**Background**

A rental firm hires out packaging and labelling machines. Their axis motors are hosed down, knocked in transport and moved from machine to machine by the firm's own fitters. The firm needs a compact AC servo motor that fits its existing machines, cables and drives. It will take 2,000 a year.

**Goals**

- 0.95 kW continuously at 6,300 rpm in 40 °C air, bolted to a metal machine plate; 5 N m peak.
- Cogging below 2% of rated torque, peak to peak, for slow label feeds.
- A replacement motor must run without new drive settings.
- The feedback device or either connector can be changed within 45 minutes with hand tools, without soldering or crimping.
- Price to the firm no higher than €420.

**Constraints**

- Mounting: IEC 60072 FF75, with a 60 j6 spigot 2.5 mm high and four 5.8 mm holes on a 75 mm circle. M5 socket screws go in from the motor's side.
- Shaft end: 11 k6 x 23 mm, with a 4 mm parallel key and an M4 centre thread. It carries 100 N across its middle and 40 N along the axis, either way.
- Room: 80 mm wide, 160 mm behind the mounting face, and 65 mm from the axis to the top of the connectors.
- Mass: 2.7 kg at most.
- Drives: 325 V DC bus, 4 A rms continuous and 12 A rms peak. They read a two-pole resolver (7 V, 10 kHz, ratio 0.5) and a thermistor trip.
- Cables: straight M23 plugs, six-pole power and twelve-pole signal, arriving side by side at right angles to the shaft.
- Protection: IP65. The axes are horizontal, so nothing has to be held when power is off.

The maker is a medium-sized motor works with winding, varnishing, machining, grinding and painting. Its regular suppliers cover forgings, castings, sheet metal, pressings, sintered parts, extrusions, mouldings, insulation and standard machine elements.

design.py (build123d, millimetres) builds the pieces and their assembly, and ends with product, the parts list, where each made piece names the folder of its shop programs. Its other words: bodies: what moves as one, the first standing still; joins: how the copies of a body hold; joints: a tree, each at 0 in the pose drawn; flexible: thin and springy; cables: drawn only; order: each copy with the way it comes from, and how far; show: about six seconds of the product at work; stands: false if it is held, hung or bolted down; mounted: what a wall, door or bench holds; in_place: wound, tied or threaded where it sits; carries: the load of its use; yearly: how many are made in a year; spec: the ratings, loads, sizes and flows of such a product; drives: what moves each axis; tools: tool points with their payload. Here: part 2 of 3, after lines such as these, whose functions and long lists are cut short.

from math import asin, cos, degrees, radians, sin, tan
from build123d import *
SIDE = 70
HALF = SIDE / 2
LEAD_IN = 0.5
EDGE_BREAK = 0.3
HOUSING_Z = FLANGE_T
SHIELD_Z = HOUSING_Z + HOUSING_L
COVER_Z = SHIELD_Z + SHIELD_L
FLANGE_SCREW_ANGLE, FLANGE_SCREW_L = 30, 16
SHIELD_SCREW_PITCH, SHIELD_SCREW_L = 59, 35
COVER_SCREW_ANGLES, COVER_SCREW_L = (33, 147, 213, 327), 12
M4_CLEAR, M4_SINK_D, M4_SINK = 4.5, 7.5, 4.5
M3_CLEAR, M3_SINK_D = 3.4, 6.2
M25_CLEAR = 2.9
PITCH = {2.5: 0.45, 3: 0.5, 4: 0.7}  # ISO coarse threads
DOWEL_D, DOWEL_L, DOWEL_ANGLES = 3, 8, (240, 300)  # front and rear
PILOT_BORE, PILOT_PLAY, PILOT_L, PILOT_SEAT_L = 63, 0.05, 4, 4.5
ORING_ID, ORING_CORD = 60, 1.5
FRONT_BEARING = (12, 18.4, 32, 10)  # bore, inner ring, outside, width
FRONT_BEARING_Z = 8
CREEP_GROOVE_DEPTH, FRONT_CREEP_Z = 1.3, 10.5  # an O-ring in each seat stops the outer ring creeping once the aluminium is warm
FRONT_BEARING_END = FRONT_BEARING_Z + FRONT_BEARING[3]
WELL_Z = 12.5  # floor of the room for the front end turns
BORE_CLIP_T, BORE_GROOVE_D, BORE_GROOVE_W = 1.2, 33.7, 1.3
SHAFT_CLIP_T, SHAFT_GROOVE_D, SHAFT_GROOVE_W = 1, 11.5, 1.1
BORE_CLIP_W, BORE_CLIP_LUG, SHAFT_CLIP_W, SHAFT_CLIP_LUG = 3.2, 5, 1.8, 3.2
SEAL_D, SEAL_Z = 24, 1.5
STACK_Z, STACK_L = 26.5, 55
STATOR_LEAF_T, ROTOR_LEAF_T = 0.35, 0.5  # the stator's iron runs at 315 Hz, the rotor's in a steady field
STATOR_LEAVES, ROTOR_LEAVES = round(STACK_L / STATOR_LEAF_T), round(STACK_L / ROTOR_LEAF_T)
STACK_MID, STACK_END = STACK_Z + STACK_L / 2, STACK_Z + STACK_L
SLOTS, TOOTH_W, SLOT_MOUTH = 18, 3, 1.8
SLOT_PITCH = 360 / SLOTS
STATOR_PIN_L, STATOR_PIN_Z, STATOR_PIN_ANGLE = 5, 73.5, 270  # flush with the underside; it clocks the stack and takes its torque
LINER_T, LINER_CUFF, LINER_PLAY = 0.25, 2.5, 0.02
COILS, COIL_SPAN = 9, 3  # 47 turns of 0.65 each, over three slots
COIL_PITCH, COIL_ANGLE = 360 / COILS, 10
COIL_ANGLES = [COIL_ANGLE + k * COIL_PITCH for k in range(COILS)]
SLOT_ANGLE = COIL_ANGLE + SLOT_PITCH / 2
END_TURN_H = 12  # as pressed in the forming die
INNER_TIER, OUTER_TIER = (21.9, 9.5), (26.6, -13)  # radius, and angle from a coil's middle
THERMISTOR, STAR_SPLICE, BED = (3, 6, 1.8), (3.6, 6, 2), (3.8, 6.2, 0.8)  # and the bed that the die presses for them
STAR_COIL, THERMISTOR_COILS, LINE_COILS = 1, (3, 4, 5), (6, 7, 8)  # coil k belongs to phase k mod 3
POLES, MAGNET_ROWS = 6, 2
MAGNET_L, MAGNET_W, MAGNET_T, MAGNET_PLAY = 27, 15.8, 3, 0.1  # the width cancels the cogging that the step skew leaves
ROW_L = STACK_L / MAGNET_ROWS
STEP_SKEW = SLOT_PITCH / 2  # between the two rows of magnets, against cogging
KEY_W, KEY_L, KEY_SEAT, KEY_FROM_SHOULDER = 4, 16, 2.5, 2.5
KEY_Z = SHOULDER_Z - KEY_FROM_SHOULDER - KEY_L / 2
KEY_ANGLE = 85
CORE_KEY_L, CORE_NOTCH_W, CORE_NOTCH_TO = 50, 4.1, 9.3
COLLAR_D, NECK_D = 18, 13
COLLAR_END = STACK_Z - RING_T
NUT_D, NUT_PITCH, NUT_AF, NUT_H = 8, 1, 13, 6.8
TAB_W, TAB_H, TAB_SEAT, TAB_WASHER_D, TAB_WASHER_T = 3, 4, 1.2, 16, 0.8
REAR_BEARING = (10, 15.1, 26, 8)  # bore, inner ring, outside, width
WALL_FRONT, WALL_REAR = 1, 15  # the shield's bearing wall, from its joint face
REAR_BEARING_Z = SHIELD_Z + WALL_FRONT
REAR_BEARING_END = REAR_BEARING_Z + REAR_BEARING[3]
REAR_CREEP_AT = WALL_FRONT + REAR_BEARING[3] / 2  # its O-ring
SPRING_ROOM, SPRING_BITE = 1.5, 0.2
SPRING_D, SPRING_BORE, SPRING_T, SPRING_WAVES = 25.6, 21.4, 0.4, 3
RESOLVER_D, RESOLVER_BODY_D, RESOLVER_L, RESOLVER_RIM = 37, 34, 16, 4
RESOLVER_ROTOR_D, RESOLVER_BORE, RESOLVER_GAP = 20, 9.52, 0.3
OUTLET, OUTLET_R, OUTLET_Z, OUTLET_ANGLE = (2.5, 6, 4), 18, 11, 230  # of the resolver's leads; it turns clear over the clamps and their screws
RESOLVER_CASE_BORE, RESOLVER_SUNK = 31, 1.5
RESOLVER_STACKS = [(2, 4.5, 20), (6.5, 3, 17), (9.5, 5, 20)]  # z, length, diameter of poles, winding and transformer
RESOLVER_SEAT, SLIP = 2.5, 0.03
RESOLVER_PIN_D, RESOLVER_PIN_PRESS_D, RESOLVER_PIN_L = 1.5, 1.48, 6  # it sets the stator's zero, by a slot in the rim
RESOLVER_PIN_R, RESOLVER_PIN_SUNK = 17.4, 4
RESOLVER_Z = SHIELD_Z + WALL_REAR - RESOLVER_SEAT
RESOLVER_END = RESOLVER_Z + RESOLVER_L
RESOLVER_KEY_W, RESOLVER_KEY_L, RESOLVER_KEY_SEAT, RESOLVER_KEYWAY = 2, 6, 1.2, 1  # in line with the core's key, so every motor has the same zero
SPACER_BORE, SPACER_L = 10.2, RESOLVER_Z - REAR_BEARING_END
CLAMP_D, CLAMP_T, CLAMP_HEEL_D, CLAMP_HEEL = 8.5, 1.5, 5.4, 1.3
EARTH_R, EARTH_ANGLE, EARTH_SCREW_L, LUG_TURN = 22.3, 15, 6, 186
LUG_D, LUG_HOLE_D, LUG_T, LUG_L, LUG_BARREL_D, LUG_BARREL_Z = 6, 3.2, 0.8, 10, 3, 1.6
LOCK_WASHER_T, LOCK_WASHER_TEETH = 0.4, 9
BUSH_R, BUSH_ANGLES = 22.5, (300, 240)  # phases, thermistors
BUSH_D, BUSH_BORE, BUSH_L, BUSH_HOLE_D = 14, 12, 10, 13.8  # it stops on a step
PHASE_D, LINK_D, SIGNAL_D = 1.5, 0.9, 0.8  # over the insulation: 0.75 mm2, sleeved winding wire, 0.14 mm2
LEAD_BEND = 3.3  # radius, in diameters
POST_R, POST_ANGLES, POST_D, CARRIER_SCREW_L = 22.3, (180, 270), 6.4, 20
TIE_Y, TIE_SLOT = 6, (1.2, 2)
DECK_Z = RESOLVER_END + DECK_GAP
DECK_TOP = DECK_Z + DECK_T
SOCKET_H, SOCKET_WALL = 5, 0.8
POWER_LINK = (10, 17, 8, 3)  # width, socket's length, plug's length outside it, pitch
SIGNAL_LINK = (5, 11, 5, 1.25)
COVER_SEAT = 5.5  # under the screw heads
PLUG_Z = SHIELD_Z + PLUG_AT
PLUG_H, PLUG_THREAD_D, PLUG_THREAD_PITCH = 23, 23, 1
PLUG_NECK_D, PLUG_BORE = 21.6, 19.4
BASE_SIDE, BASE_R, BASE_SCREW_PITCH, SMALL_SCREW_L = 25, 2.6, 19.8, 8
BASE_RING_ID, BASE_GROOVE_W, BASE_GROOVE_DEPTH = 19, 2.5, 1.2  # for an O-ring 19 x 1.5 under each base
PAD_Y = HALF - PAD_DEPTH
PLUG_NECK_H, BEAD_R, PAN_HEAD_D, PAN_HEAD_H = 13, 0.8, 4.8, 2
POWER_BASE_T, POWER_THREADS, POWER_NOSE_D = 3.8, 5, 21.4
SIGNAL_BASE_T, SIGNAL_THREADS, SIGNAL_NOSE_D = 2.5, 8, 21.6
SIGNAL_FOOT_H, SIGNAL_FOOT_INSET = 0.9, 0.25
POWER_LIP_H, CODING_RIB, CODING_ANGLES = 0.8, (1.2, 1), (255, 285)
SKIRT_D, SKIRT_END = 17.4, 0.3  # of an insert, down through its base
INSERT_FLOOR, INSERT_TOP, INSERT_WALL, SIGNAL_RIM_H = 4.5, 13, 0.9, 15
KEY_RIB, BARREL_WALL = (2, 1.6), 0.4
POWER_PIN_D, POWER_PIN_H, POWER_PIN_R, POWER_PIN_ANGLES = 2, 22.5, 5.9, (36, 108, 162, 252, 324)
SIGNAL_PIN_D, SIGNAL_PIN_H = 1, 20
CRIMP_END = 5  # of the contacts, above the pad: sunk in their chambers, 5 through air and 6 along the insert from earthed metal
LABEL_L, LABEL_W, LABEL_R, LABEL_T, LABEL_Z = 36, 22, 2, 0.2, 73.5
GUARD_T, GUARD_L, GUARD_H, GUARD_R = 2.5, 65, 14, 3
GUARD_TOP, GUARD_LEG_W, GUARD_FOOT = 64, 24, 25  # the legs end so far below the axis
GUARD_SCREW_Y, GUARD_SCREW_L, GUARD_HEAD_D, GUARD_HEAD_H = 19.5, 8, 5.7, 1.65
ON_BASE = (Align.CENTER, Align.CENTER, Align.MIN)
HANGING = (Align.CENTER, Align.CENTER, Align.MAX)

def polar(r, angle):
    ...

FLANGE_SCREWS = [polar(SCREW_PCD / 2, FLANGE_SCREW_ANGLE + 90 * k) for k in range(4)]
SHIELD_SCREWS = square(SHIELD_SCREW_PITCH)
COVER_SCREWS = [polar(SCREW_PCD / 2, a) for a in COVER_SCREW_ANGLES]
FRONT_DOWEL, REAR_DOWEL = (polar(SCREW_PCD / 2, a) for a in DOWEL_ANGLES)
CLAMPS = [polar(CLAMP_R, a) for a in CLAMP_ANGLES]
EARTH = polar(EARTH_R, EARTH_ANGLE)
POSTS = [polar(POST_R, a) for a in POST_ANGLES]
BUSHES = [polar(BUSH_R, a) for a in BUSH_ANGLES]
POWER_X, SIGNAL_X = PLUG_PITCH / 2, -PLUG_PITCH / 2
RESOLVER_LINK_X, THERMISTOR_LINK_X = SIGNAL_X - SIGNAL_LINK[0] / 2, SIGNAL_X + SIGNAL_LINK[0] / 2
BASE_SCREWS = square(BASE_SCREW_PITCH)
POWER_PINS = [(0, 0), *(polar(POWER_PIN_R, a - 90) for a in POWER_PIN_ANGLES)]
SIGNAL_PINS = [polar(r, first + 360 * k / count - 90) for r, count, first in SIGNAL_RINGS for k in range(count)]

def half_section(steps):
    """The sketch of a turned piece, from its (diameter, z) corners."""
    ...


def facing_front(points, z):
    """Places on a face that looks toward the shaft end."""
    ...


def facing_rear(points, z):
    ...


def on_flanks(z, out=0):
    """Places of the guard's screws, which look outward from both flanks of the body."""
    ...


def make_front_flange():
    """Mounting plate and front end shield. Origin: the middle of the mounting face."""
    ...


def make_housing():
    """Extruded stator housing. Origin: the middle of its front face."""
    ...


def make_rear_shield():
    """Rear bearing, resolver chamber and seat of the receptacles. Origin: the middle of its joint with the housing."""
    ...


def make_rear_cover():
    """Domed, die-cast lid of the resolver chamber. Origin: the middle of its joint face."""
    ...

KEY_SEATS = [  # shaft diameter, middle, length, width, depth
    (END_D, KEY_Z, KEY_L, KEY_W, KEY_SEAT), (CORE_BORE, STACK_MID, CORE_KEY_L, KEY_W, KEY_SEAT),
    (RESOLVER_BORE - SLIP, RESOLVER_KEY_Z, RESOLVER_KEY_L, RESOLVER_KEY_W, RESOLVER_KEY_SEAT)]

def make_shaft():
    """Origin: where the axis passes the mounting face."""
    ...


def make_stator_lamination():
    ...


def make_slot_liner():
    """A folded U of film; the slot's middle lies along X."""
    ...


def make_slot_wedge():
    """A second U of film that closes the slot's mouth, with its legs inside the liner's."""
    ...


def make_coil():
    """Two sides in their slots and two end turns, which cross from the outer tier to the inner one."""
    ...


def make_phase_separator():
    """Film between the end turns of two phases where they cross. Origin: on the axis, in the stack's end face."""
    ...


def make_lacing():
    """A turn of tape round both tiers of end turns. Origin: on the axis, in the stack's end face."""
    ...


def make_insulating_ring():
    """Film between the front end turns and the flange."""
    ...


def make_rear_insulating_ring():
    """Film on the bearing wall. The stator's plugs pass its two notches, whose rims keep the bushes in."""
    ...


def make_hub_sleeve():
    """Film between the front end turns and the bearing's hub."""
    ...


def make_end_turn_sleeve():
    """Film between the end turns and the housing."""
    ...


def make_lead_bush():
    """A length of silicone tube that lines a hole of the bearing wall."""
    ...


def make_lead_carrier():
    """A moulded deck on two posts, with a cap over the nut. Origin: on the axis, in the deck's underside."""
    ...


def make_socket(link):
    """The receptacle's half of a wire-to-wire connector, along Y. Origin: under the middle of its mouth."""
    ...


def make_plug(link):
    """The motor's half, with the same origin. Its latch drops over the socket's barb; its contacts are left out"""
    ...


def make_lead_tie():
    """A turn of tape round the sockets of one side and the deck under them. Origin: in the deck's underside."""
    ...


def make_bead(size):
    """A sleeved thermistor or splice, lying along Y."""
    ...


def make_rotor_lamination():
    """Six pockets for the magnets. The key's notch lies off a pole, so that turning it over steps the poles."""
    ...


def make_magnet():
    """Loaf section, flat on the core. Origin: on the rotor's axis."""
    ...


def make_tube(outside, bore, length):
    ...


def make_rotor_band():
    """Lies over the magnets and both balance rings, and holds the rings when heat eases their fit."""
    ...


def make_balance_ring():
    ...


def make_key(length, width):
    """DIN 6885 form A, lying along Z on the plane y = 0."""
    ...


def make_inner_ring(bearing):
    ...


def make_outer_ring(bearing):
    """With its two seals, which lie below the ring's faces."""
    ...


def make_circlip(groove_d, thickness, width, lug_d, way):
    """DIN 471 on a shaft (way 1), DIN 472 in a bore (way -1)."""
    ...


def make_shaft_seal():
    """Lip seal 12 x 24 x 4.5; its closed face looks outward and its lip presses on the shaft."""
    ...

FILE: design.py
def make_wave_spring():
    """Three waves, drawn into the bearing that they press."""
    rise, count = (SPRING_ROOM + SPRING_BITE - SPRING_T) / 2, 12 * SPRING_WAVES
    rims = [Edge.make_spline([Vector(*polar(d / 2, 360 * k / count), rise * (1 + cos(radians(360 * SPRING_WAVES * k / count)))) for k in range(count)], periodic=True)
            for d in (SPRING_BORE, SPRING_D)]
    with BuildPart() as spring:
        add(Solid.extrude(Face.make_surface_from_curves(*rims), (0, 0, SPRING_T)))
    return spring.part


def make_o_ring(bore):
    with BuildPart() as ring:
        Torus((bore + ORING_CORD) / 2, ORING_CORD / 2)
    return ring.part


def make_resolver_stator():
    """Case with a rim for the clamps; the windings lie inside it."""
    bore, rim_d = RESOLVER_ROTOR_D + 2 * RESOLVER_GAP, RESOLVER_D - SLIP
    with BuildPart() as stator:
        revolve(half_section([
            (bore, RESOLVER_SUNK), (RESOLVER_CASE_BORE, RESOLVER_SUNK), (RESOLVER_CASE_BORE, 0), (rim_d - 2 * EDGE_BREAK, 0), (rim_d, EDGE_BREAK), (rim_d, RESOLVER_RIM),
            (RESOLVER_BODY_D, RESOLVER_RIM), (RESOLVER_BODY_D, RESOLVER_L - LEAD_IN), (RESOLVER_BODY_D - 2 * LEAD_IN, RESOLVER_L),
            (RESOLVER_CASE_BORE, RESOLVER_L), (RESOLVER_CASE_BORE, RESOLVER_L - RESOLVER_SUNK), (bore, RESOLVER_L - RESOLVER_SUNK)]), Axis.Z)
        with Locations(Rot(0, 0, OUTLET_ANGLE) * Pos(OUTLET_R, 0, OUTLET_Z)):  # where the six leads leave
            Box(*OUTLET, align=(Align.MAX, Align.CENTER, Align.CENTER))
        with Locations((RESOLVER_PIN_R - RESOLVER_PIN_D / 2 - SLIP, 0, 0)):  # the slot for the pin
            Box(RESOLVER_D, RESOLVER_PIN_D + SLIP, 2 * RESOLVER_SEAT, align=(Align.MIN, Align.CENTER, Align.CENTER), mode=Mode.SUBTRACT)
    return stator.part


def make_resolver_rotor():
    """Keyed sleeve with the pole stack and the rotary transformer."""
    with BuildPart() as rotor:
        add(make_tube(NECK_D, RESOLVER_BORE, RESOLVER_L))
        for z, length, d in RESOLVER_STACKS:
            with Locations((0, 0, z)):
                add(make_tube(d, NECK_D, length))
        Box(RESOLVER_KEY_W + SLIP, RESOLVER_BORE / 2 + RESOLVER_KEYWAY, RESOLVER_L, align=(Align.CENTER, Align.MIN, Align.MIN), mode=Mode.SUBTRACT)
    return rotor.part


def make_resolver_spacer():
    """Between the rear bearing and the resolver's rotor."""
    with BuildPart() as spacer:
        add(make_tube(NECK_D, SPACER_BORE, SPACER_L))
    return spacer.part


def make_resolver_clamp():
    """Its rim bears on the resolver before its heel reaches the wall. Origin: under the rim."""
    with BuildPart() as clamp:
        Cylinder(CLAMP_D / 2, CLAMP_T, align=ON_BASE)
        Cylinder(CLAMP_HEEL_D / 2, CLAMP_HEEL, align=HANGING)
        Hole(M25_CLEAR / 2)
    return clamp.part


def make_tab_washer():
    """One tab lies in the shaft's groove; the other is bent up against the nut."""
    with BuildPart() as washer:
        with BuildSketch():
            Circle(TAB_WASHER_D / 2)
            Circle(NUT_D / 2 + 0.05, mode=Mode.SUBTRACT)
            with Locations((0, NUT_D / 2 - TAB_SEAT + 0.1)):
                Rectangle(TAB_W - 0.1, 2 * TAB_SEAT, align=(Align.CENTER, Align.MIN))
        extrude(amount=TAB_WASHER_T)
        with Locations((0, -NUT_AF / 2 - TAB_WASHER_T / 2, 0)):
            Box(TAB_W, TAB_WASHER_T, TAB_H, align=ON_BASE)
    return washer.part


def make_nut():
    """Hexagon nut M8 x 1."""
    across = NUT_AF / cos(radians(30))
    with BuildPart() as nut:
        with BuildSketch():
            RegularPolygon(across / 2, 6)
        extrude(amount=NUT_H)
        revolve(half_section([(NUT_D, 0), (NUT_AF - 0.2, 0), (across + 0.2, 0.8), (across + 0.2, NUT_H - 0.8), (NUT_AF - 0.2, NUT_H), (NUT_D, NUT_H)]), Axis.Z, mode=Mode.INTERSECT)
    return nut.part


def make_screw(d, length):
    """ISO 4762 socket cap screw."""
    head_d, key = {2.5: (4.5, 2), 3: (5.5, 2.5), 4: (7, 3)}[d]
    tip = 0.12 * d
    with BuildPart() as screw:
        revolve(half_section([(0, -length), (d - 2 * tip, -length), (d, tip - length), (d, 0), (head_d, 0), (head_d, 0.9 * d), (0.9 * head_d, d), (0, d)]), Axis.Z)
        with BuildSketch(Plane.XY.offset(d)):
            RegularPolygon(key / 2, 6, major_radius=False)
        extrude(amount=-0.55 * d, mode=Mode.SUBTRACT)
    return screw.part


def make_pan_screw():
    """ISO 14583 M2.5 with a T8 socket."""
    d, socket_d = 2.5, 2.4
    with BuildPart() as screw:
        Cylinder(PAN_HEAD_D / 2, PAN_HEAD_H, align=ON_BASE)
        fillet(screw.edges().sort_by(Axis.Z)[-1], PAN_HEAD_H / 2)
        Cylinder(d / 2, SMALL_SCREW_L, align=HANGING)
        chamfer(screw.edges().sort_by(Axis.Z)[0], EDGE_BREAK)
        with BuildSketch(Plane.XY.offset(PAN_HEAD_H)):
            Circle(socket_d / 2)
            with PolarLocations(0.55 * socket_d, 6):
                Circle(socket_d / 5, mode=Mode.SUBTRACT)
        extrude(amount=-PAN_HEAD_H / 2, mode=Mode.SUBTRACT)
    return screw.part


def make_dowel(length, d=DOWEL_D):
    """ISO 2338, or DIN 7 in the short lengths."""
    with BuildPart() as dowel:
        Cylinder(d / 2, length, align=ON_BASE)
        chamfer(dowel.edges().filter_by(GeomType.CIRCLE), EDGE_BREAK)
    return dowel.part


def make_earth_lug():
    """DIN 46234 ring terminal for M3; its barrel lies along Y."""
    with BuildPart() as lug:
        with BuildSketch():
            Circle(LUG_D / 2)
            Rectangle(LUG_BARREL_D - LUG_T / 2, LUG_L, align=(Align.CENTER, Align.MIN))
            Circle(LUG_HOLE_D / 2, mode=Mode.SUBTRACT)
        extrude(amount=LUG_T)
        with Locations(Pos(0, LUG_L, LUG_BARREL_Z) * Rot(90, 0, 0)):
            Cylinder(LUG_BARREL_D / 2, LUG_L / 2, align=ON_BASE)
    return lug.part


def make_lock_washer():
    """DIN 6798 A 3.2, pressed flat."""
    with BuildPart() as washer:
        with BuildSketch():
            Circle(LUG_D / 2)
            Circle(LUG_HOLE_D / 2, mode=Mode.SUBTRACT)
            with PolarLocations(LUG_D / 2, LOCK_WASHER_TEETH):
                Rectangle(3 * LOCK_WASHER_T, LOCK_WASHER_T / 2, mode=Mode.SUBTRACT)
        extrude(amount=LOCK_WASHER_T)
    return washer.part


def make_receptacle_base(thickness, bead=False, foot=False):
    """Square flange with its neck. Origin, as for all parts of a receptacle: on the shield's pad."""
    with BuildPart() as base:
        with BuildSketch():
            RectangleRounded(BASE_SIDE, BASE_SIDE, BASE_R)
            with Locations(*BASE_SCREWS):
                Circle(M25_CLEAR / 2, mode=Mode.SUBTRACT)
        extrude(amount=thickness)
        fillet(base.faces().sort_by(Axis.Z)[-1].outer_wire().edges(), EDGE_BREAK)
        if foot:
            with BuildSketch():
                Rectangle(2 * BASE_SIDE, 2 * BASE_SIDE)
                RectangleRounded(BASE_SIDE - 2 * SIGNAL_FOOT_INSET, BASE_SIDE - 2 * SIGNAL_FOOT_INSET, BASE_R - SIGNAL_FOOT_INSET, mode=Mode.SUBTRACT)
            extrude(amount=SIGNAL_FOOT_H, mode=Mode.SUBTRACT)
        Cylinder(PLUG_NECK_D / 2, PLUG_NECK_H, align=ON_BASE)
        if bead:  # locks the plug's nut against vibration
            with Locations((0, 0, PLUG_NECK_H - BEAD_R - EDGE_BREAK)):
                Torus(PLUG_THREAD_D / 2 - BEAD_R, BEAD_R)
        with Locations((0, 0, INSERT_FLOOR)):
            Cylinder(PLUG_BORE / 2, PLUG_NECK_H, align=ON_BASE, mode=Mode.SUBTRACT)
        Hole(SKIRT_D / 2)
    return base.part


def make_receptacle_shell(threads, nose_d, height):
    """The plated barrel, M23 x 1, that takes the plug's nut."""
    root_d, start = PLUG_THREAD_D - PLUG_THREAD_PITCH, PLUG_NECK_H + LEAD_IN
    crests = [(d, start + (k + part) * PLUG_THREAD_PITCH) for k in range(threads)
              for d, part in ((root_d, 0), (PLUG_THREAD_D, 0.4), (PLUG_THREAD_D, 0.6))]  # the thread as rings
    with BuildPart() as shell:
        revolve(half_section([
            (PLUG_BORE, PLUG_NECK_H), (root_d, PLUG_NECK_H), *crests, (nose_d, start + threads * PLUG_THREAD_PITCH), (nose_d, height - EDGE_BREAK),
            (nose_d - 2 * EDGE_BREAK, height), (PLUG_BORE + EDGE_BREAK, height), (PLUG_BORE, height - EDGE_BREAK)]), Axis.Z)
    return shell.part


def make_insert(pins, pin_d, rim_h, lip=False):
    """The insulator: a chamber for each contact, a rim up to rim_h, and ribs that key the plug. A lip covers the shell's end."""
    with BuildPart() as insert:
        revolve(half_section([(0, SKIRT_END), (SKIRT_D, SKIRT_END), (SKIRT_D, INSERT_FLOOR), (PLUG_BORE, INSERT_FLOOR), (PLUG_BORE, rim_h), (0, rim_h)]), Axis.Z)
        if lip:
            with Locations((0, 0, rim_h)):
                Cylinder(POWER_NOSE_D / 2, POWER_LIP_H, align=HANGING)
            fillet(insert.faces().sort_by(Axis.Z)[-1].edges(), EDGE_BREAK)
        with BuildSketch(Plane.XY.offset(INSERT_TOP)):
            Circle(PLUG_BORE / 2 - INSERT_WALL)
            with Locations((0, PLUG_BORE / 2 - INSERT_WALL)):
                Rectangle(*KEY_RIB, mode=Mode.SUBTRACT)
            if lip:
                with Locations(*[Rot(0, 0, angle) * Pos(PLUG_BORE / 2 - INSERT_WALL, 0) for angle in CODING_ANGLES]):
                    Rectangle(*CODING_RIB, mode=Mode.SUBTRACT)
        extrude(amount=PLUG_H, mode=Mode.SUBTRACT)
        with Locations(*pins):
            Hole(pin_d / 2 + BARREL_WALL)
    return insert.part


def make_contact(d, height):
    """A round-nosed pin on its crimp barrel."""
    with BuildPart() as contact:
        with Locations((0, 0, CRIMP_END)):
            Cylinder(d / 2, height - CRIMP_END, align=ON_BASE)
            fillet(contact.edges().sort_by(Axis.Z)[-1], 0.4 * d)
            Cylinder(d / 2 + BARREL_WALL, INSERT_TOP - CRIMP_END, align=ON_BASE)
    return contact.part


def make_guard():
    """A band round both receptacles, bent and welded, with a leg down either flank. Origin: on the motor's axis, under the receptacles."""
    with BuildPart() as guard:
        with BuildSketch(Plane.XZ.offset(-GUARD_TOP)):
            RectangleRounded(SIDE + 2 * GUARD_T, GUARD_L, GUARD_R + GUARD_T)
            RectangleRounded(SIDE, GUARD_L - 2 * GUARD_T, GUARD_R, mode=Mode.SUBTRACT)
        extrude(amount=GUARD_H)
        with Locations(*[(side * (SIDE + GUARD_T) / 2, GUARD_TOP, 0) for side in (1, -1)]):
            Box(GUARD_T, GUARD_TOP + GUARD_FOOT, GUARD_LEG_W, align=(Align.CENTER, Align.MAX, Align.CENTER))
        with Locations(*on_flanks(0, GUARD_T)):
            Hole(M3_CLEAR / 2, GUARD_T)
    return guard.part


def make_guard_screw():
    """ISO 7380-1 M3 with a 2 mm socket."""
    d, key = 3, 2
    with BuildPart() as screw:
        Cylinder(GUARD_HEAD_D / 2, GUARD_HEAD_H, align=ON_BASE)
        fillet(screw.edges().sort_by(Axis.Z)[-1], GUARD_HEAD_H / 2)
        Cylinder(d / 2, GUARD_SCREW_L, align=HANGING)
        chamfer(screw.edges().sort_by(Axis.Z)[0], EDGE_BREAK)
        with BuildSketch(Plane.XY.offset(GUARD_HEAD_H)):
            RegularPolygon(key / 2, 6, major_radius=False)
        extrude(amount=-0.6 * GUARD_HEAD_H, mode=Mode.SUBTRACT)
    return screw.part


def make_rating_label():
    with BuildPart() as label:
        with BuildSketch():
            RectangleRounded(LABEL_L, LABEL_W, LABEL_R)
        extrude(amount=LABEL_T)
    return label.part


FRAME = Plane((0, 0, HALF), x_dir=(0, 1, 0), z_dir=(1, 0, 0)).location
ROTOR = FRAME * Rot(0, 0, KEY_ANGLE)
POWER, SIGNAL = (FRAME * Pos(x, PAD_Y, PLUG_Z) * Rot(-90, 0, 0) for x in (POWER_X, SIGNAL_X))
SLOT_PLACES = [FRAME * Pos(0, 0, STACK_MID) * Rot(0, 0, SLOT_ANGLE + k * SLOT_PITCH) for k in range(SLOTS)]
STACK_FACES = [Pos(0, 0, STACK_Z) * Rot(180, 0, 0), Pos(0, 0, STACK_END)]
COIL_TOP = STACK_END + END_TURN_H
CROSSINGS = [FRAME * Rot(0, 0, angle + COIL_PITCH / 2) * face for face in STACK_FACES for angle in COIL_ANGLES]
WALL_Z = SHIELD_Z + WALL_REAR
CLAMP_Z = RESOLVER_Z + RESOLVER_RIM


def in_bed(k):
    """The floor of the bed in the rear end turn of coil k."""
    return Rot(0, 0, COIL_ANGLES[k] + INNER_TIER[1]) * Pos(INNER_TIER[0], 0, COIL_TOP - BED[2])


def on_deck(x, link):
    """The place of a connector, midway across the lead carrier."""
    return FRAME * Pos(x, (link[2] - link[1]) / 2, DECK_TOP)


def in_seat(k):
    d, z, _, _, depth = KEY_SEATS[k]
    return ROTOR * Pos(0, d / 2 - depth, z)


def core_place(k):
    """The rear half of the rotor's laminations is turned over."""
    z = STACK_Z + k * ROTOR_LEAF_T
    return Pos(0, 0, z) if k < ROTOR_LEAVES / 2 else Pos(0, 0, z + ROTOR_LEAF_T) * Rot(0, 180, 0)


if __name__ == "__main__":
    stator_lamination, rotor_lamination = make_stator_lamination(), make_rotor_lamination()
    liner, wedge, coil, lacing, separator = make_slot_liner(), make_slot_wedge(), make_coil(), make_lacing(), make_phase_separator()
    magnet, balance_ring, o_ring, dowel = make_magnet(), make_balance_ring(), make_o_ring(ORING_ID), make_dowel(DOWEL_L)
    sleeve, bush, tie, thermistor = make_end_turn_sleeve(), make_lead_bush(), make_lead_tie(), make_bead(THERMISTOR)
    carrier_screw, signal_socket, signal_plug = make_screw(2.5, CARRIER_SCREW_L), make_socket(SIGNAL_LINK), make_plug(SIGNAL_LINK)
    clamp, base_ring, small_screw = make_resolver_clamp(), make_o_ring(BASE_RING_ID), make_screw(2.5, SMALL_SCREW_L)
    flange_screw, shield_screw, cover_screw = make_screw(4, FLANGE_SCREW_L), make_screw(4, SHIELD_SCREW_L), make_screw(3, COVER_SCREW_L)
    guard_screw = make_guard_screw()
    pan_screw, power_contact, signal_contact = make_pan_screw(), make_contact(POWER_PIN_D, POWER_PIN_H), make_contact(SIGNAL_PIN_D, SIGNAL_PIN_H)
    assembly = Compound(children=[
        FRAME * Pos(0, 0, HOUSING_Z) * make_housing(),  # Housing-1
        FRAME * make_front_flange(),  # Front flange-1
        FRAME * Pos(0, 0, SHIELD_Z) * make_rear_shield(),  # Rear shield-1
        FRAME * Pos(0, 0, COVER_Z) * make_rear_cover(),  # Rear cover-1
        *[FRAME * place * flange_screw for place in facing_front(FLANGE_SCREWS, M4_SINK)],  # Flange screw
        *[FRAME * place * shield_screw for place in facing_rear(SHIELD_SCREWS, COVER_Z - M4_SINK)],  # Shield screw
        *[FRAME * place * cover_screw for place in facing_rear(COVER_SCREWS, COVER_Z + COVER_SEAT)],  # Cover screw
        *[FRAME * Pos(*spot, z - DOWEL_L / 2) * dowel for spot, z in ((FRONT_DOWEL, HOUSING_Z), (REAR_DOWEL, SHIELD_Z))],  # Dowel
        FRAME * Rot(0, 0, STATOR_PIN_ANGLE) * Pos(HALF, 0, STATOR_PIN_Z) * Rot(0, -90, 0) * make_dowel(STATOR_PIN_L),  # Stator pin-1
        FRAME * Pos(RESOLVER_PIN_R, 0, RESOLVER_Z - RESOLVER_PIN_SUNK) * make_dowel(RESOLVER_PIN_L, RESOLVER_PIN_D),  # Resolver pin-1
        *[FRAME * Pos(0, 0, z) * o_ring for z in (HOUSING_Z + PILOT_L / 2, SHIELD_Z - PILOT_L / 2, COVER_Z - PILOT_L / 2)],  # O-ring
        FRAME * Pos(HALF, 0, LABEL_Z) * Rot(0, 90, 0) * make_rating_label(),  # Rating label-1
        FRAME * Pos(0, 0, PLUG_Z) * make_guard(),  # Guard-1
        *[FRAME * place * guard_screw for place in on_flanks(PLUG_Z, GUARD_T)],  # Guard screw
        *[FRAME * Pos(0, 0, STACK_Z + k * STATOR_LEAF_T) * Rot(0, 0, SLOT_ANGLE) * stator_lamination for k in range(STATOR_LEAVES)],  # Stator lamination
        *[place * liner for place in SLOT_PLACES],  # Slot liner
        *[place * wedge for place in SLOT_PLACES],  # Slot wedge
        *[FRAME * Pos(0, 0, STACK_MID) * Rot(0, 0, angle) * coil for angle in COIL_ANGLES],  # Coil
        *[place * separator for place in CROSSINGS],  # Phase separator
        *[place * lacing for place in CROSSINGS],  # Lacing
        *[FRAME * face * sleeve for face in STACK_FACES],  # End turn sleeve
        FRAME * Pos(0, 0, WELL_Z) * make_hub_sleeve(),  # Hub sleeve-1
        FRAME * Pos(0, 0, WELL_Z) * make_insulating_ring(),  # Insulating ring-1
        FRAME * Pos(0, 0, REAR_BEARING_Z - LINER_T) * make_rear_insulating_ring(),  # Rear insulating ring-1
        *[FRAME * in_bed(k) * thermistor for k in THERMISTOR_COILS],  # Thermistor
        FRAME * in_bed(STAR_COIL) * make_bead(STAR_SPLICE),  # Star point splice-1
        *[FRAME * place * bush for place in facing_rear(BUSHES, REAR_BEARING_Z)],  # Lead bush
        FRAME * Pos(0, 0, DECK_Z) * make_lead_carrier(),  # Lead carrier-1
        *[FRAME * place * carrier_screw for place in facing_rear(POSTS, DECK_TOP)],  # Carrier screw
        on_deck(POWER_X, POWER_LINK) * make_socket(POWER_LINK),  # Phase socket-1
        on_deck(POWER_X, POWER_LINK) * make_plug(POWER_LINK),  # Phase plug-1
        on_deck(RESOLVER_LINK_X, SIGNAL_LINK) * signal_socket,  # Resolver socket-1
        on_deck(RESOLVER_LINK_X, SIGNAL_LINK) * signal_plug,  # Resolver plug-1
        on_deck(THERMISTOR_LINK_X, SIGNAL_LINK) * signal_socket,  # Thermistor socket-1
        on_deck(THERMISTOR_LINK_X, SIGNAL_LINK) * signal_plug,  # Thermistor plug-1
        *[FRAME * Pos(x, TIE_Y, DECK_Z) * tie for x in (POWER_X, SIGNAL_X)],  # Lead tie
        ROTOR * make_shaft(),  # Shaft-1
        in_seat(0) * make_key(KEY_L, KEY_W),  # Output key-1
        in_seat(1) * make_key(CORE_KEY_L, KEY_W),  # Core key-1
        in_seat(2) * make_key(RESOLVER_KEY_L, RESOLVER_KEY_W),  # Resolver key-1
        *[ROTOR * core_place(k) * rotor_lamination for k in range(ROTOR_LEAVES)],  # Rotor lamination
        *[ROTOR * Pos(0, 0, STACK_Z + (row + 0.5) * ROW_L - MAGNET_L / 2) * Rot(0, 0, 360 * k / POLES + (0.5 - row) * STEP_SKEW) * magnet for row in range(MAGNET_ROWS) for k in range(POLES)],  # Magnet
        ROTOR * Pos(0, 0, COLLAR_END) * make_rotor_band(),  # Rotor band-1
        *[ROTOR * Pos(0, 0, z) * balance_ring for z in (COLLAR_END, STACK_END)],  # Balance ring
        ROTOR * Pos(0, 0, FRONT_BEARING_Z) * make_inner_ring(FRONT_BEARING),  # Front bearing inner ring-1
        FRAME * Pos(0, 0, FRONT_BEARING_Z) * make_outer_ring(FRONT_BEARING),  # Front bearing outer ring-1
        ROTOR * Pos(0, 0, REAR_BEARING_Z) * make_inner_ring(REAR_BEARING),  # Rear bearing inner ring-1
        FRAME * Pos(0, 0, REAR_BEARING_Z) * make_outer_ring(REAR_BEARING),  # Rear bearing outer ring-1
        FRAME * Pos(0, 0, FRONT_CREEP_Z) * make_o_ring(FRONT_BEARING[2]),  # Front bearing O-ring-1
        FRAME * Pos(0, 0, SHIELD_Z + REAR_CREEP_AT) * make_o_ring(REAR_BEARING[2]),  # Rear bearing O-ring-1
        ROTOR * Pos(0, 0, FRONT_BEARING_Z - SHAFT_CLIP_T) * make_circlip(SHAFT_GROOVE_D, SHAFT_CLIP_T, SHAFT_CLIP_W, SHAFT_CLIP_LUG, 1),  # Shaft circlip-1
        FRAME * Pos(0, 0, FRONT_BEARING_END) * make_circlip(BORE_GROOVE_D, BORE_CLIP_T, BORE_CLIP_W, BORE_CLIP_LUG, -1),  # Bore circlip-1
        FRAME * Pos(0, 0, SEAL_Z) * make_shaft_seal(),  # Shaft seal-1
        FRAME * Pos(0, 0, REAR_BEARING_END - SPRING_BITE) * make_wave_spring(),  # Wave spring-1
        ROTOR * Pos(0, 0, REAR_BEARING_END) * make_resolver_spacer(),  # Resolver spacer-1
        ROTOR * Pos(0, 0, RESOLVER_Z) * make_resolver_rotor(),  # Resolver rotor-1
        ROTOR * Pos(0, 0, RESOLVER_END) * make_tab_washer(),  # Tab washer-1
        ROTOR * Pos(0, 0, RESOLVER_END + TAB_WASHER_T) * make_nut(),  # Resolver nut-1
        FRAME * Pos(0, 0, RESOLVER_Z) * make_resolver_stator(),  # Resolver stator-1
        *[FRAME * place * clamp for place in facing_rear(CLAMPS, CLAMP_Z)],  # Resolver clamp
        *[FRAME * place * small_screw for place in facing_rear(CLAMPS, CLAMP_Z + CLAMP_T)],  # Clamp screw
        FRAME * Pos(*EARTH, WALL_Z) * Rot(0, 0, LUG_TURN) * make_earth_lug(),  # Earth lug-1
        FRAME * Pos(*EARTH, WALL_Z + LUG_T) * make_lock_washer(),  # Earth lock washer-1
        FRAME * Pos(*EARTH, WALL_Z + LUG_T + LOCK_WASHER_T) * make_screw(3, EARTH_SCREW_L),  # Earth screw-1
        *[place * Pos(0, 0, -BASE_GROOVE_DEPTH / 2) * base_ring for place in (POWER, SIGNAL)],  # Receptacle O-ring
        POWER * make_receptacle_base(POWER_BASE_T, bead=True),  # Power receptacle base-1
        POWER * make_receptacle_shell(POWER_THREADS, POWER_NOSE_D, PLUG_H - POWER_LIP_H),  # Power receptacle shell-1
        POWER * make_insert(POWER_PINS, POWER_PIN_D, PLUG_H, lip=True),  # Power insert-1
        *[POWER * Pos(*pin) * power_contact for pin in POWER_PINS],  # Power contact
        SIGNAL * make_receptacle_base(SIGNAL_BASE_T, foot=True),  # Signal receptacle base-1
        SIGNAL * make_receptacle_shell(SIGNAL_THREADS, SIGNAL_NOSE_D, PLUG_H),  # Signal receptacle shell-1
        SIGNAL * make_insert(SIGNAL_PINS, SIGNAL_PIN_D, SIGNAL_RIM_H),  # Signal insert-1
        *[SIGNAL * Pos(*pin) * signal_contact for pin in SIGNAL_PINS],  # Signal contact
        *[place * Pos(x, y, t) * pan_screw for place, t in ((POWER, POWER_BASE_T), (SIGNAL, SIGNAL_BASE_T)) for x, y in BASE_SCREWS],  # Receptacle screw
    ])


def copies(name, count, first=1):
    return [f"{name}-{k}" for k in range(first, first + count)]


def lead(d, finish, corners):
    """A wire along straight runs between corners, joined by bends."""
    points = [(FRAME * Pos(*corner)).position for corner in corners]
    ways = [(b - a).normalized() for a, b in zip(points, points[1:])]
    stations = [(points[0], ways[0])]
    for corner, before, after in zip(points[1:], ways, ways[1:]):
        setback = max(LEAD_BEND * d * tan(radians(before.get_angle(after) / 2)), d / 2)
        stations += [(corner - before * setback, before), (corner + after * setback, after)]
    stations.append((points[-1], ways[-1]))
    return {"d": d, "finish": finish, "through": [["frame", list(at), list(way)] for at, way in stations]}


def to_pin(centre_x, pin):
    """The last two corners of a lead that rises through a lead hole into a contact's chamber."""
    x, z = centre_x + pin[0], PLUG_Z - pin[1]
    return [(x, PAD_Y - 2, z), (x, PAD_Y + CRIMP_END, z)]


def at(r, angle, z):
    return (*polar(r, angle), z)


def coil_link(k):
    """The sleeved wire from coil k to the next coil of its phase, laid over the rear end turns."""
    r, start, lane = OUTER_TIER[0], COIL_ANGLES[k] + OUTER_TIER[1] + 5, OUTER_TIER[0] + 1.6 - 1.1 * ((k + 1) % 3)
    end = start + 3 * COIL_PITCH - 4
    return lead(LINK_D, "copper", [at(r, start, COIL_TOP), *(at(lane, start + (end - start) * n / 10, COIL_TOP + 2) for n in range(1, 10)), at(r, end, COIL_TOP)])


def bead_end(k, way, across=0, run=3):
    """Where a lead leaves the thermistor or splice on coil k, and a corner a little beyond."""
    return [tuple((in_bed(k) * Pos(across, way * (THERMISTOR[1] / 2 + beyond), THERMISTOR[2] - SIGNAL_D / 2)).position) for beyond in (0, run)]


def pole(x, link, way, bend_y, column, row=0):
    """Where a lead leaves a socket (way 1) or a plug (way -1), and the corner at which it turns down."""
    _, socket_l, plug_l, pitch = link
    x, z = x + column * pitch, DECK_TOP + SOCKET_H / 2 + row * pitch / 2
    return [(x, way * (socket_l + plug_l) / 2, z), (x, way * (bend_y + row * pitch / 2), z)]


def phase_lead(column, finish):
    """From the joint in a phase's first coil, over the end turns and through the bush, to the phase plug."""
    k, riser = LINE_COILS[column + 1], BUSH_ANGLES[0] + 5 * column
    start = COIL_ANGLES[k] + INNER_TIER[1]
    over = [at(INNER_TIER[0], start - 8 * column, COIL_TOP + 1.2), at(INNER_TIER[0], riser, COIL_TOP + 1.2)] if column else []
    return lead(PHASE_D, finish, [tuple(in_bed(k).position), *over, at(INNER_TIER[0], riser, WALL_Z), *pole(POWER_X, POWER_LINK, -1, 18, column)[::-1]])


def resolver_lead(column, row, finish):
    """From the resolver's outlet up to its plug."""
    place, pitch = Rot(0, 0, OUTLET_ANGLE), SIGNAL_LINK[3]
    outlet = [tuple((place * Pos(r, column * pitch, RESOLVER_Z + OUTLET_Z - row * pitch / 2)).position) for r in (OUTLET_R, OUTLET_R + 3.6 + row * pitch / 2)]
    return lead(SIGNAL_D, finish, [*outlet, *pole(RESOLVER_LINK_X, SIGNAL_LINK, -1, 13.5, column, row)[::-1]])


def thermistor_leads():
    """The three beads in series, and both ends through the bush to their plug."""
    first, middle, last = THERMISTOR_COILS
    r, high = INNER_TIER[0] + 1, COIL_TOP + 1.8
    near = [bead_end(last, 1)[0], at(INNER_TIER[0] - 0.3, BUSH_ANGLES[1] - 3, COIL_TOP + 0.6)]
    far = [*bead_end(first, 1, 0.6, 1.5), *(at(r, angle, high) for angle in range(round(COIL_ANGLES[middle]) - 6, BUSH_ANGLES[1] - 12, 12)), at(r, BUSH_ANGLES[1] + 3, high)]
    return [lead(SIGNAL_D, "blue plastic", corners) for corners in (
        bead_end(first, 1, -0.6) + bead_end(middle, -1, -0.6)[::-1], bead_end(middle, 1, -0.6) + bead_end(last, -1, -0.6)[::-1],
        *([*run, (*run[-1][:2], WALL_Z), *pole(THERMISTOR_LINK_X, SIGNAL_LINK, -1, 18, column)[::-1]] for run, column in ((near, -1), (far, 1))))]


def pigtail(d, finish, start, centre_x, pin, row=0):
    """From a socket down into its bay and up the lead hole to a receptacle's contact."""
    x, y, _ = start[1]
    low = WALL_Z + 2 + d + row * d
    return lead(d, finish, [*start, (x, y, low), (x, y + 1 + 1.25 * LEAD_BEND * d, low), *to_pin(centre_x, pin)])


def power_pigtail(column, pin, finish):
    return pigtail(PHASE_D, finish, pole(POWER_X, POWER_LINK, 1, 17.5, column), POWER_X, POWER_PINS[pin])


def signal_pigtail(x, column, row, pin, finish):
    return pigtail(SIGNAL_D, finish, pole(x, SIGNAL_LINK, 1, 16, column, row), SIGNAL_X, SIGNAL_PINS[pin], row)


def earth_lead():
    """From the lug, which points away from the receptacle, in a high loop to the middle pin: the last lead to come taut."""
    lug = [tuple((Pos(*EARTH, WALL_Z) * Rot(0, 0, LUG_TURN) * Pos(0, LUG_L + run, LUG_BARREL_Z)).position) for run in (0, 5)]
    x, y, _ = lug[1]
    loop = [(x, y, DECK_TOP + SOCKET_H), (x - 0.8, 10.5, DECK_TOP + SOCKET_H), (x - 1.6, 11.5, WALL_Z + 4), (POWER_X + 1.5, 22, WALL_Z + 0.5)]
    return lead(PHASE_D, "#7fb51e plastic", [*lug, *loop, *to_pin(POWER_X, POWER_PINS[0])])


def put(names, way, travel):
    return {"put": [names] if isinstance(names, str) else names, "from": list(way), "travel": travel}


def outward(place, direction=(0, 1, 0)):
    return (place * Pos(*direction)).position - place.position

REAR, FRONT, UP, FAR = (1, 0, 0), (-1, 0, 0), (0, 0, 1), (0, 1, 0)
STATOR_STACK, ROTOR_STACK = copies("Stator lamination", STATOR_LEAVES), copies("Rotor lamination", ROTOR_LEAVES)
MAGNETS, COIL_COPIES = copies("Magnet", POLES * MAGNET_ROWS), copies("Coil", COILS)
LINERS, WEDGES, LACINGS = copies("Slot liner", SLOTS), copies("Slot wedge", SLOTS), copies("Lacing", 2 * COILS)
SEPARATORS, THERMISTORS = copies("Phase separator", 2 * COILS), copies("Thermistor", len(THERMISTOR_COILS))
PHASES = [(-1, 4, "black plastic"), (0, 5, "red plastic"), (1, 1, "white plastic")]  # U, V, W: pole, pin, colour
RESOLVER_WIRES = [  # R1, R2, S1, S3, S2, S4: column, row, pin, colour
    (-1, -1, 6, "red plastic"), (-1, 1, 7, "white plastic"), (0, -1, 11, "black plastic"), (0, 1, 8, "orange plastic"), (1, -1, 10, "yellow plastic"), (1, 1, 9, "blue plastic")]
FILM = "#efe8d2 plastic"
FILM_STOCK = "aramid-polyester-aramid laminate 0.25, IEC 60626-3, class F (155 C)"
PHASE_UNIT = "keyed, latching wire-to-wire connector, 3 poles, pitch 3, 600 V 13 A, 125 C"
RESOLVER_LINK_UNIT = "keyed, latching wire-to-wire connector, 2 x 3 poles, pitch 1.25, 50 V 1 A, 125 C"
THERMISTOR_LINK_UNIT = "keyed, latching wire-to-wire connector, 2 poles, pitch 2.5, 250 V 3 A, 125 C"
BLACK = "#505154 paint"
POWER_UNIT = "M23 flange receptacle, 6 pins, 630 V 28 A, IP67, bare seating face"
SIGNAL_UNIT = "M23 flange receptacle, 12 pins, 160 V 7 A, IP67, bare seating face"
RESOLVER_UNIT = "brushless resolver size 15, 2 poles, 7 V 10 kHz, ratio 0.5, rotor with keyway, stator slotted at its zero"

product = {
    "name": "AC servo motor, 70 mm frame, 0.95 kW",
    "yearly": 2000,
    "pieces": {
        "Housing": {"folder": "housing", "material": "aluminium 6061-T6", "finish": BLACK},
        "Front flange": {"folder": "front_flange", "material": "aluminium 6061-T6", "finish": "aluminium"},
        "Rear shield": {"folder": "rear_shield", "material": "aluminium 6063-T6", "finish": BLACK},
        "Rear cover": {"folder": "rear_cover", "material": "aluminium A380", "finish": BLACK},
        "Shaft": {"folder": "shaft", "material": "steel C45", "finish": "steel"},
        "Stator lamination": {"folder": "stator_lamination", "material": "electrical steel M270-35A", "finish": "steel"},
        "Rotor lamination": {"folder": "rotor_lamination", "material": "electrical steel M400-50A", "finish": "steel"},
        "Balance ring": {"folder": "balance_ring", "material": "brass C360", "finish": "brass"},
        "Slot liner": {"folder": "slot_liner", "material": "PET", "finish": FILM},
        "Slot wedge": {"folder": "slot_wedge", "material": "PET", "finish": FILM},
        "Phase separator": {"folder": "phase_separator", "material": "PET", "finish": FILM},
        "End turn sleeve": {"folder": "end_turn_sleeve", "material": "PET", "finish": FILM},
        "Hub sleeve": {"folder": "hub_sleeve", "material": "PET", "finish": FILM},
        "Insulating ring": {"folder": "insulating_ring", "material": "PET", "finish": FILM},
        "Rear insulating ring": {"folder": "rear_insulating_ring", "material": "PET", "finish": FILM},
        "Lead carrier": {"folder": "lead_carrier", "material": "PBT-GF30 V0", "finish": "black plastic"},
        "Resolver spacer": {"folder": "resolver_spacer", "material": "free-cutting steel 11SMnPb30", "finish": "steel"},
        "Resolver clamp": {"folder": "resolver_clamp", "material": "free-cutting steel 11SMnPb30", "finish": "zinc steel"},
        "Rating label": {"folder": "rating_label", "material": "PET", "finish": "#c8cacc plastic"},
        "Guard": {"folder": "guard", "material": "stainless steel 304", "finish": "steel"},
        # The wire is wound into the slots; a coil's 47 turns are drawn as one bundle
        "Coil": {"bought": "enamelled copper winding wire 0.65, grade 2, class 200", "material": "copper", "finish": "copper", "grams": 30},
        "Lacing": {"bought": "polyester lacing tape 1.5", "material": "fabric", "finish": "white plastic", "grams": 0.02},
        "Lead tie": {"bought": "polyester lacing tape 1.5", "material": "fabric", "finish": "white plastic", "grams": 0.01},
        "Lead bush": {"bought": f"silicone tube {BUSH_BORE} x {BUSH_D}, {BUSH_L} long", "material": "silicone", "finish": "#b5482f rubber", "grams": 0.5},
        "Thermistor": {"bought": "triple PTC thermistor 150 C, DIN 44082, sleeved", "finish": "blue plastic", "grams": 0.3},
        "Star point splice": {"bought": "insulated crimp splice 1.5 mm2", "material": "copper", "finish": "red plastic", "grams": 0.4},
        "Phase socket": {"bought": PHASE_UNIT, "finish": "black plastic", "grams": 1.2},
        "Phase plug": {"bought": PHASE_UNIT, "finish": "black plastic", "grams": 1},
        "Resolver socket": {"bought": RESOLVER_LINK_UNIT, "finish": "white plastic", "grams": 0.4},
        "Resolver plug": {"bought": RESOLVER_LINK_UNIT, "finish": "white plastic", "grams": 0.3},
        "Thermistor socket": {"bought": THERMISTOR_LINK_UNIT, "finish": "blue plastic", "grams": 0.3},
        "Thermistor plug": {"bought": THERMISTOR_LINK_UNIT, "finish": "blue plastic", "grams": 0.3},
        "Magnet": {"bought": f"NdFeB loaf magnet N38UH {MAGNET_L} x {MAGNET_W} x {MAGNET_T}", "finish": "nickel", "grams": 7.6},
        "Rotor band": {"bought": "resin-impregnated glass banding tape, class H", "finish": "#b9a66a plastic", "grams": 7},
        "Output key": {"bought": "parallel key DIN 6885 A 4 x 4 x 16", "material": "steel C45", "finish": "steel", "grams": 1.9},
        "Core key": {"bought": "parallel key DIN 6885 A 4 x 4 x 50", "material": "steel C45", "finish": "steel", "grams": 6.2},
        "Resolver key": {"bought": "parallel key DIN 6885 A 2 x 2 x 6", "material": "steel C45", "finish": "steel", "grams": 0.2},
        # Both bearings have non-contact seals, C3 play and grease for 150 C; named by size only
        "Front bearing inner ring": {"bought": "BEARING 6201"},
        "Front bearing outer ring": {"bought": "BEARING 6201"},
        "Rear bearing inner ring": {"bought": "BEARING 6000"},
        "Rear bearing outer ring": {"bought": "BEARING 6000"},
        "Shaft circlip": {"bought": "circlip DIN 471 12 x 1", "material": "spring steel", "finish": "blackened steel", "grams": 0.5, "flexible": True},
        "Bore circlip": {"bought": "circlip DIN 472 32 x 1.2", "material": "spring steel", "finish": "blackened steel", "grams": 2.2, "flexible": True},
        "Shaft seal": {"bought": "radial shaft seal 12 x 24 x 4.5 FKM", "material": "rubber FKM", "finish": "#4a4440 rubber", "grams": 3},
        "Wave spring": {"bought": "wave spring washer 25.6 x 21.4 x 0.4, free height 2.2, 60 N at 1.5", "material": "spring steel", "finish": "blackened steel", "grams": 0.5, "flexible": True},
        "O-ring": {"bought": "ORING 60x1.5", "material": "rubber FKM"},
        "Receptacle O-ring": {"bought": "ORING 19x1.5", "material": "rubber FKM"},
        "Front bearing O-ring": {"bought": "ORING 32x1.5", "material": "rubber FKM"},
        "Rear bearing O-ring": {"bought": "ORING 26x1.5", "material": "rubber FKM"},  # greased, and squeezed 13% only, so that the ring still floats
        "Resolver stator": {"bought": RESOLVER_UNIT, "finish": "steel", "grams": 50},
        "Resolver rotor": {"bought": RESOLVER_UNIT, "finish": "copper", "grams": 21},
        "Tab washer": {"bought": "tab washer 8 with inner and outer tab", "material": "steel DC01", "finish": "zinc steel", "grams": 1},
        "Resolver nut": {"bought": "ISO4032 M8x1"},
        "Earth lock washer": {"bought": "serrated lock washer DIN 6798 A 3.2", "material": "spring steel", "finish": "zinc steel", "grams": 0.06},
        "Earth lug": {"bought": "ring terminal DIN 46234 3-1", "material": "copper", "finish": "tin", "grams": 0.6},
        "Power receptacle base": {"bought": POWER_UNIT, "material": "zinc", "finish": "#2a2a2e paint", "grams": 16},
        "Power receptacle shell": {"bought": POWER_UNIT, "material": "brass C360", "finish": "nickel", "grams": 8},
        "Power insert": {"bought": POWER_UNIT, "material": "PA6-GF30 V0", "finish": "black plastic", "grams": 4},
        "Power contact": {"bought": POWER_UNIT, "material": "brass C360", "finish": "gold", "grams": 0.7},
        "Signal receptacle base": {"bought": SIGNAL_UNIT, "material": "zinc", "finish": "#2a2a2e paint", "grams": 13},
        "Signal receptacle shell": {"bought": SIGNAL_UNIT, "material": "brass C360", "finish": "nickel", "grams": 9},
        "Signal insert": {"bought": SIGNAL_UNIT, "material": "PBT-GF30 V0", "finish": "black plastic", "grams": 4},
        "Signal contact": {"bought": SIGNAL_UNIT, "material": "brass C360", "finish": "gold", "grams": 0.2},
        # All screws but the earth screw are set with threadlocker, which is not listed as a join
        "Flange screw": {"bought": f"ISO4762 M4x{FLANGE_SCREW_L}", "finish": "zinc steel"},
        "Shield screw": {"bought": f"ISO4762 M4x{SHIELD_SCREW_L}", "finish": "zinc steel"},
        "Cover screw": {"bought": f"ISO4762 M3x{COVER_SCREW_L}", "finish": "blackened steel"},
        "Earth screw": {"bought": f"ISO4762 M3x{EARTH_SCREW_L}", "finish": "zinc steel"},
        "Clamp screw": {"bought": f"ISO4762 M2.5x{SMALL_SCREW_L}", "finish": "zinc steel"},
        "Carrier screw": {"bought": f"ISO4762 M2.5x{CARRIER_SCREW_L}", "finish": "zinc steel"},
        "Receptacle screw": {"bought": f"hexalobular pan head screw ISO 14583 M2.5 x {SMALL_SCREW_L}", "material": "bolt steel 23MnB4", "finish": "blackened steel", "grams": 0.5,
                             "threads": [{"male": True, "d": 2.5, "pitch": PITCH[2.5], "from": [0, 0, 0], "to": [0, 0, -SMALL_SCREW_L]}]},
        "Guard screw": {"bought": f"button head screw ISO 7380-1 M3 x {GUARD_SCREW_L}, A2", "material": "stainless steel 304", "finish": "steel", "grams": 0.7,
                        "threads": [{"male": True, "d": 3, "pitch": PITCH[3], "from": [0, 0, 0], "to": [0, 0, -GUARD_SCREW_L]}]},
        "Dowel": {"bought": f"ISO2338 {DOWEL_D}x{DOWEL_L}"},
        "Resolver pin": {"bought": f"dowel pin ISO 2338 {RESOLVER_PIN_D} m6 x {RESOLVER_PIN_L}, steel", "material": "steel C45", "finish": "steel", "grams": 0.1},
        "Stator pin": {"bought": f"dowel pin DIN 7 {DOWEL_D} m6 x {STATOR_PIN_L}, A2", "material": "stainless steel 304", "finish": "steel", "grams": 0.3},
    },
    "bodies": {
        "frame": ["Housing-1"],
        "rotor": ["Shaft-1", "Output key-1", "Core key-1", "Resolver key-1", *ROTOR_STACK, *MAGNETS, "Rotor band-1", *copies("Balance ring", 2),
                  "Front bearing inner ring-1", "Rear bearing inner ring-1", "Shaft circlip-1",
                  "Resolver spacer-1", "Resolver rotor-1", "Tab washer-1", "Resolver nut-1"],
    },
    "joints": [{"name": "shaft", "type": "hinge", "on": "frame", "moves": "rotor", "at": [0, 0, HALF], "axis": [1, 0, 0]}],
    "drives": [{"joint": "shaft", "by": ["Stator lamination-28", "Magnet-1"], "rated": 1.44, "peak": 5, "speed": 6300 * 6, "brake": False}],
    "tools": [{"on": "Shaft-1", "at": [KEY_Z, 0, HALF], "payload_kg": 10}],
    "joins": [
        *[[a, b, "glue"] for a, b in zip(STATOR_STACK, STATOR_STACK[1:])],  # bonding varnish
        *[[lamination, "Housing-1", "press"] for lamination in STATOR_STACK],  # shrunk in
        *[[liner, STATOR_STACK[0], "glue"] for liner in LINERS],  # impregnating varnish, as in the next five lines
        *[[wedge, liner, "glue"] for wedge, liner in zip(WEDGES, LINERS)],
        *[[WEDGES[(2 * k + side) % SLOTS], COIL_COPIES[k], "glue"] for k in range(COILS) for side in (-2, 1)],
        *[[separator, COIL_COPIES[k % COILS], "glue"] for k, separator in enumerate(SEPARATORS)],
        *[[bead, COIL_COPIES[k], "glue"] for bead, k in zip((*THERMISTORS, "Star point splice-1"), (*THERMISTOR_COILS, STAR_COIL))],
        ["End turn sleeve-1", LACINGS[0], "glue"], ["End turn sleeve-2", LACINGS[-1], "glue"],
        *[[lacing, COIL_COPIES[k % COILS], "tie"] for k, lacing in enumerate(LACINGS)],
        *[[bush, "Rear shield-1", "press"] for bush in copies("Lead bush", len(BUSHES))],
        ["Resolver pin-1", "Rear shield-1", "press"],
        ["Insulating ring-1", "Front flange-1", "glue"], ["Hub sleeve-1", "Front flange-1", "glue"],
        ["Rear insulating ring-1", "Rear shield-1", "glue"], ["Rating label-1", "Housing-1", "glue"],
        *[["Lead tie-1", piece, "tie"] for piece in ("Lead carrier-1", "Phase socket-1")],
        *[["Lead tie-2", piece, "tie"] for piece in ("Lead carrier-1", "Resolver socket-1", "Thermistor socket-1")],
        *[[dowel, "Housing-1", "press"] for dowel in (*copies("Dowel", 2), "Stator pin-1")],
        *[[piece, "Shaft-1", "press"] for piece in (*ROTOR_STACK, *copies("Balance ring", 2), "Output key-1", "Core key-1", "Resolver key-1",
                                                    "Front bearing inner ring-1", "Rear bearing inner ring-1")],
        *[[magnet, ROTOR_STACK[ROTOR_LEAVES // 4 if k < POLES else -ROTOR_LEAVES // 4], "glue"] for k, magnet in enumerate(MAGNETS)],
        *[["Rotor band-1", piece, "glue"] for piece in (*MAGNETS, *copies("Balance ring", 2))],
        ["Front bearing outer ring-1", "Front flange-1", "press"], ["Shaft seal-1", "Front flange-1", "press"],
        ["Shaft circlip-1", "Shaft-1", "snap"], ["Bore circlip-1", "Front flange-1", "snap"],
        *[[f"{name} plug-1", f"{name} socket-1", "snap"] for name in ("Phase", "Resolver", "Thermistor")],
    ],
    # Supply: the drive's 325 V bus gives U, V, W, 3.2 A rms steady and 10.5 A rms peak, at the power receptacle (28 A contacts, 0.75 mm2 leads, 13 A plug).
    # Winding: U, V, W each run through three coils in series to the star point; 1.6 ohm a phase when cold. All leads have ETFE insulation.
    # Earth: middle pin to the lug on the rear shield; bare pads carry it on to the receptacles, and bare joint faces to housing, flange, cover and guard.
    # Hot, the winding gives 0.5 N m an ampere; cold, it needs about 220 V between lines at 6300 rpm, of the 230 V that the bus makes.
    # At 0.95 kW it takes 3 A and loses 60 W in copper, 20 W in iron and 6 W to friction: about 125 C on its mounting plate in 40 C air.
    # Resolver: the drive excites R1-R2 with 7 V, 10 kHz, 65 mA and reads S1-S3 and S2-S4, at the signal receptacle.
    # Thermistors: one in each phase, in series on the drive's trip input, 2.5 V, at the signal receptacle; the drive limits the peak current's time.
    # There is no brake or fan; fuses and the stop circuit are in the drive.
    "cables": [
        *[phase_lead(column, finish) for column, _, finish in PHASES],
        *[power_pigtail(*phase) for phase in PHASES],
        earth_lead(),
        *[coil_link(k) for k in range(STAR_COIL - 1, STAR_COIL + 5)],
        lead(LINK_D, "copper", [tuple(in_bed(STAR_COIL - 1).position), at(INNER_TIER[0], COIL_ANGLES[STAR_COIL - 1] + 16, COIL_TOP + 0.8), *bead_end(STAR_COIL, -1, -0.6)[::-1]]),
        lead(LINK_D, "copper", [at(26, COIL_ANGLES[STAR_COIL] - 17, COIL_TOP), at(25.2, COIL_ANGLES[STAR_COIL] - 14, COIL_TOP + 0.7), *bead_end(STAR_COIL, -1, 0.6)[::-1]]),
        lead(LINK_D, "copper", [at(24.6, COIL_ANGLES[STAR_COIL + 1] - 2, COIL_TOP), at(24, COIL_ANGLES[STAR_COIL + 1] - 6, COIL_TOP + 0.9), *bead_end(STAR_COIL, 1)[::-1]]),
        *[resolver_lead(column, row, finish) for column, row, _, finish in RESOLVER_WIRES],
        *[signal_pigtail(RESOLVER_LINK_X, *wire) for wire in RESOLVER_WIRES],
        *thermistor_leads(),
        signal_pigtail(THERMISTOR_LINK_X, -1, 0, 0, "blue plastic"), signal_pigtail(THERMISTOR_LINK_X, 1, 0, 1, "blue plastic"),
    ],
    "order": [
        {"group": "stator", "steps": [
            {"put": STATOR_STACK[:1]}, *[put(lamination, REAR, 5) for lamination in STATOR_STACK[1:]],
            put(LINERS, REAR, 65), put(WEDGES, REAR, 65),
            *[{"put": COIL_COPIES[k::3], "in_place": "wound"} for k in range(3)],
            put(SEPARATORS[:COILS], FRONT, 10), put(SEPARATORS[COILS:], REAR, 10),
            put([*THERMISTORS, "Star point splice-1"], REAR, 10), {"put": LACINGS, "in_place": "tied"},
            put("End turn sleeve-1", FRONT, 15), put("End turn sleeve-2", REAR, 15)]},
        {"group": "rotor", "steps": [
            {"put": ["Shaft-1"]}, put("Balance ring-1", REAR, 115), put("Core key-1", outward(ROTOR), 15),
            *[put(lamination, REAR, 110) for lamination in ROTOR_STACK], put("Balance ring-2", REAR, 55),
            *[put(MAGNETS[row * POLES + k], outward(ROTOR * Rot(0, 0, 360 * k / POLES + (0.5 - row) * STEP_SKEW)), 15) for row in range(MAGNET_ROWS) for k in range(POLES)],
            {"put": ["Rotor band-1"], "in_place": "wound"}, put(["Rear bearing inner ring-1", "Rear bearing outer ring-1"], REAR, 40)]},
        {"group": "front end", "steps": [
            {"put": ["Front flange-1"]}, put("Hub sleeve-1", REAR, 15), put("Insulating ring-1", REAR, 15), put("O-ring-1", REAR, 15), put("Front bearing O-ring-1", REAR, 15),
            put(["Front bearing inner ring-1", "Front bearing outer ring-1"], REAR, 20), put("Bore circlip-1", REAR, 15),
            put("@rotor", REAR, 50), put("Shaft circlip-1", FRONT, 35), put("Shaft seal-1", FRONT, 35)]},
        # Base, shell and insert come as one unit; the contacts, crimped to pigtails that end in the sockets, are pushed in on the bench
        *[{"group": f"{name} receptacle", "steps": [
            {"put": [f"{name} receptacle base-1"]}, put(f"{name} receptacle shell-1", UP, 15), put(f"{name} insert-1", UP, 25),
            put(copies(f"{name} contact", len(pins)), (0, 0, -1), 30)]} for name, pins in (("Power", POWER_PINS), ("Signal", SIGNAL_PINS))],
        # Sockets and lug drop straight through the lead holes into the empty chamber
        {"group": "rear end", "steps": [
            {"put": ["Rear shield-1"]}, put("Resolver pin-1", REAR, 10), put(copies("Lead bush", len(BUSHES)), FRONT, 25), put("Rear insulating ring-1", FRONT, 15),
            put("O-ring-2", FRONT, 15), put("Wave spring-1", FRONT, 20), put("Rear bearing O-ring-1", FRONT, 15),
            put(copies("Receptacle O-ring", 2), UP, 10), put("@Power receptacle", UP, 15), put("@Signal receptacle", UP, 15), put(copies("Receptacle screw", 8), UP, 35),
            put("Earth lug-1", REAR, 25), put("Earth lock washer-1", REAR, 25), put("Earth screw-1", REAR, 30)]},
        {"group": "cover", "steps": [{"put": ["Rear cover-1"]}, put("O-ring-3", FRONT, 15)]},
        {"put": ["Housing-1"]}, put("Stator pin-1", (0, 0, -1), 10), put("@stator", REAR, 90),  # the housing is at 160 C for this
        put("Dowel-1", FRONT, 10), put("Dowel-2", REAR, 10),
        put("@front end", FRONT, 130), put(copies("Flange screw", 4), FRONT, 25),
        put("@rear end", REAR, 50), put(copies("Shield screw", 4), REAR, 45),  # the stator's two plugs pass straight through the bushes
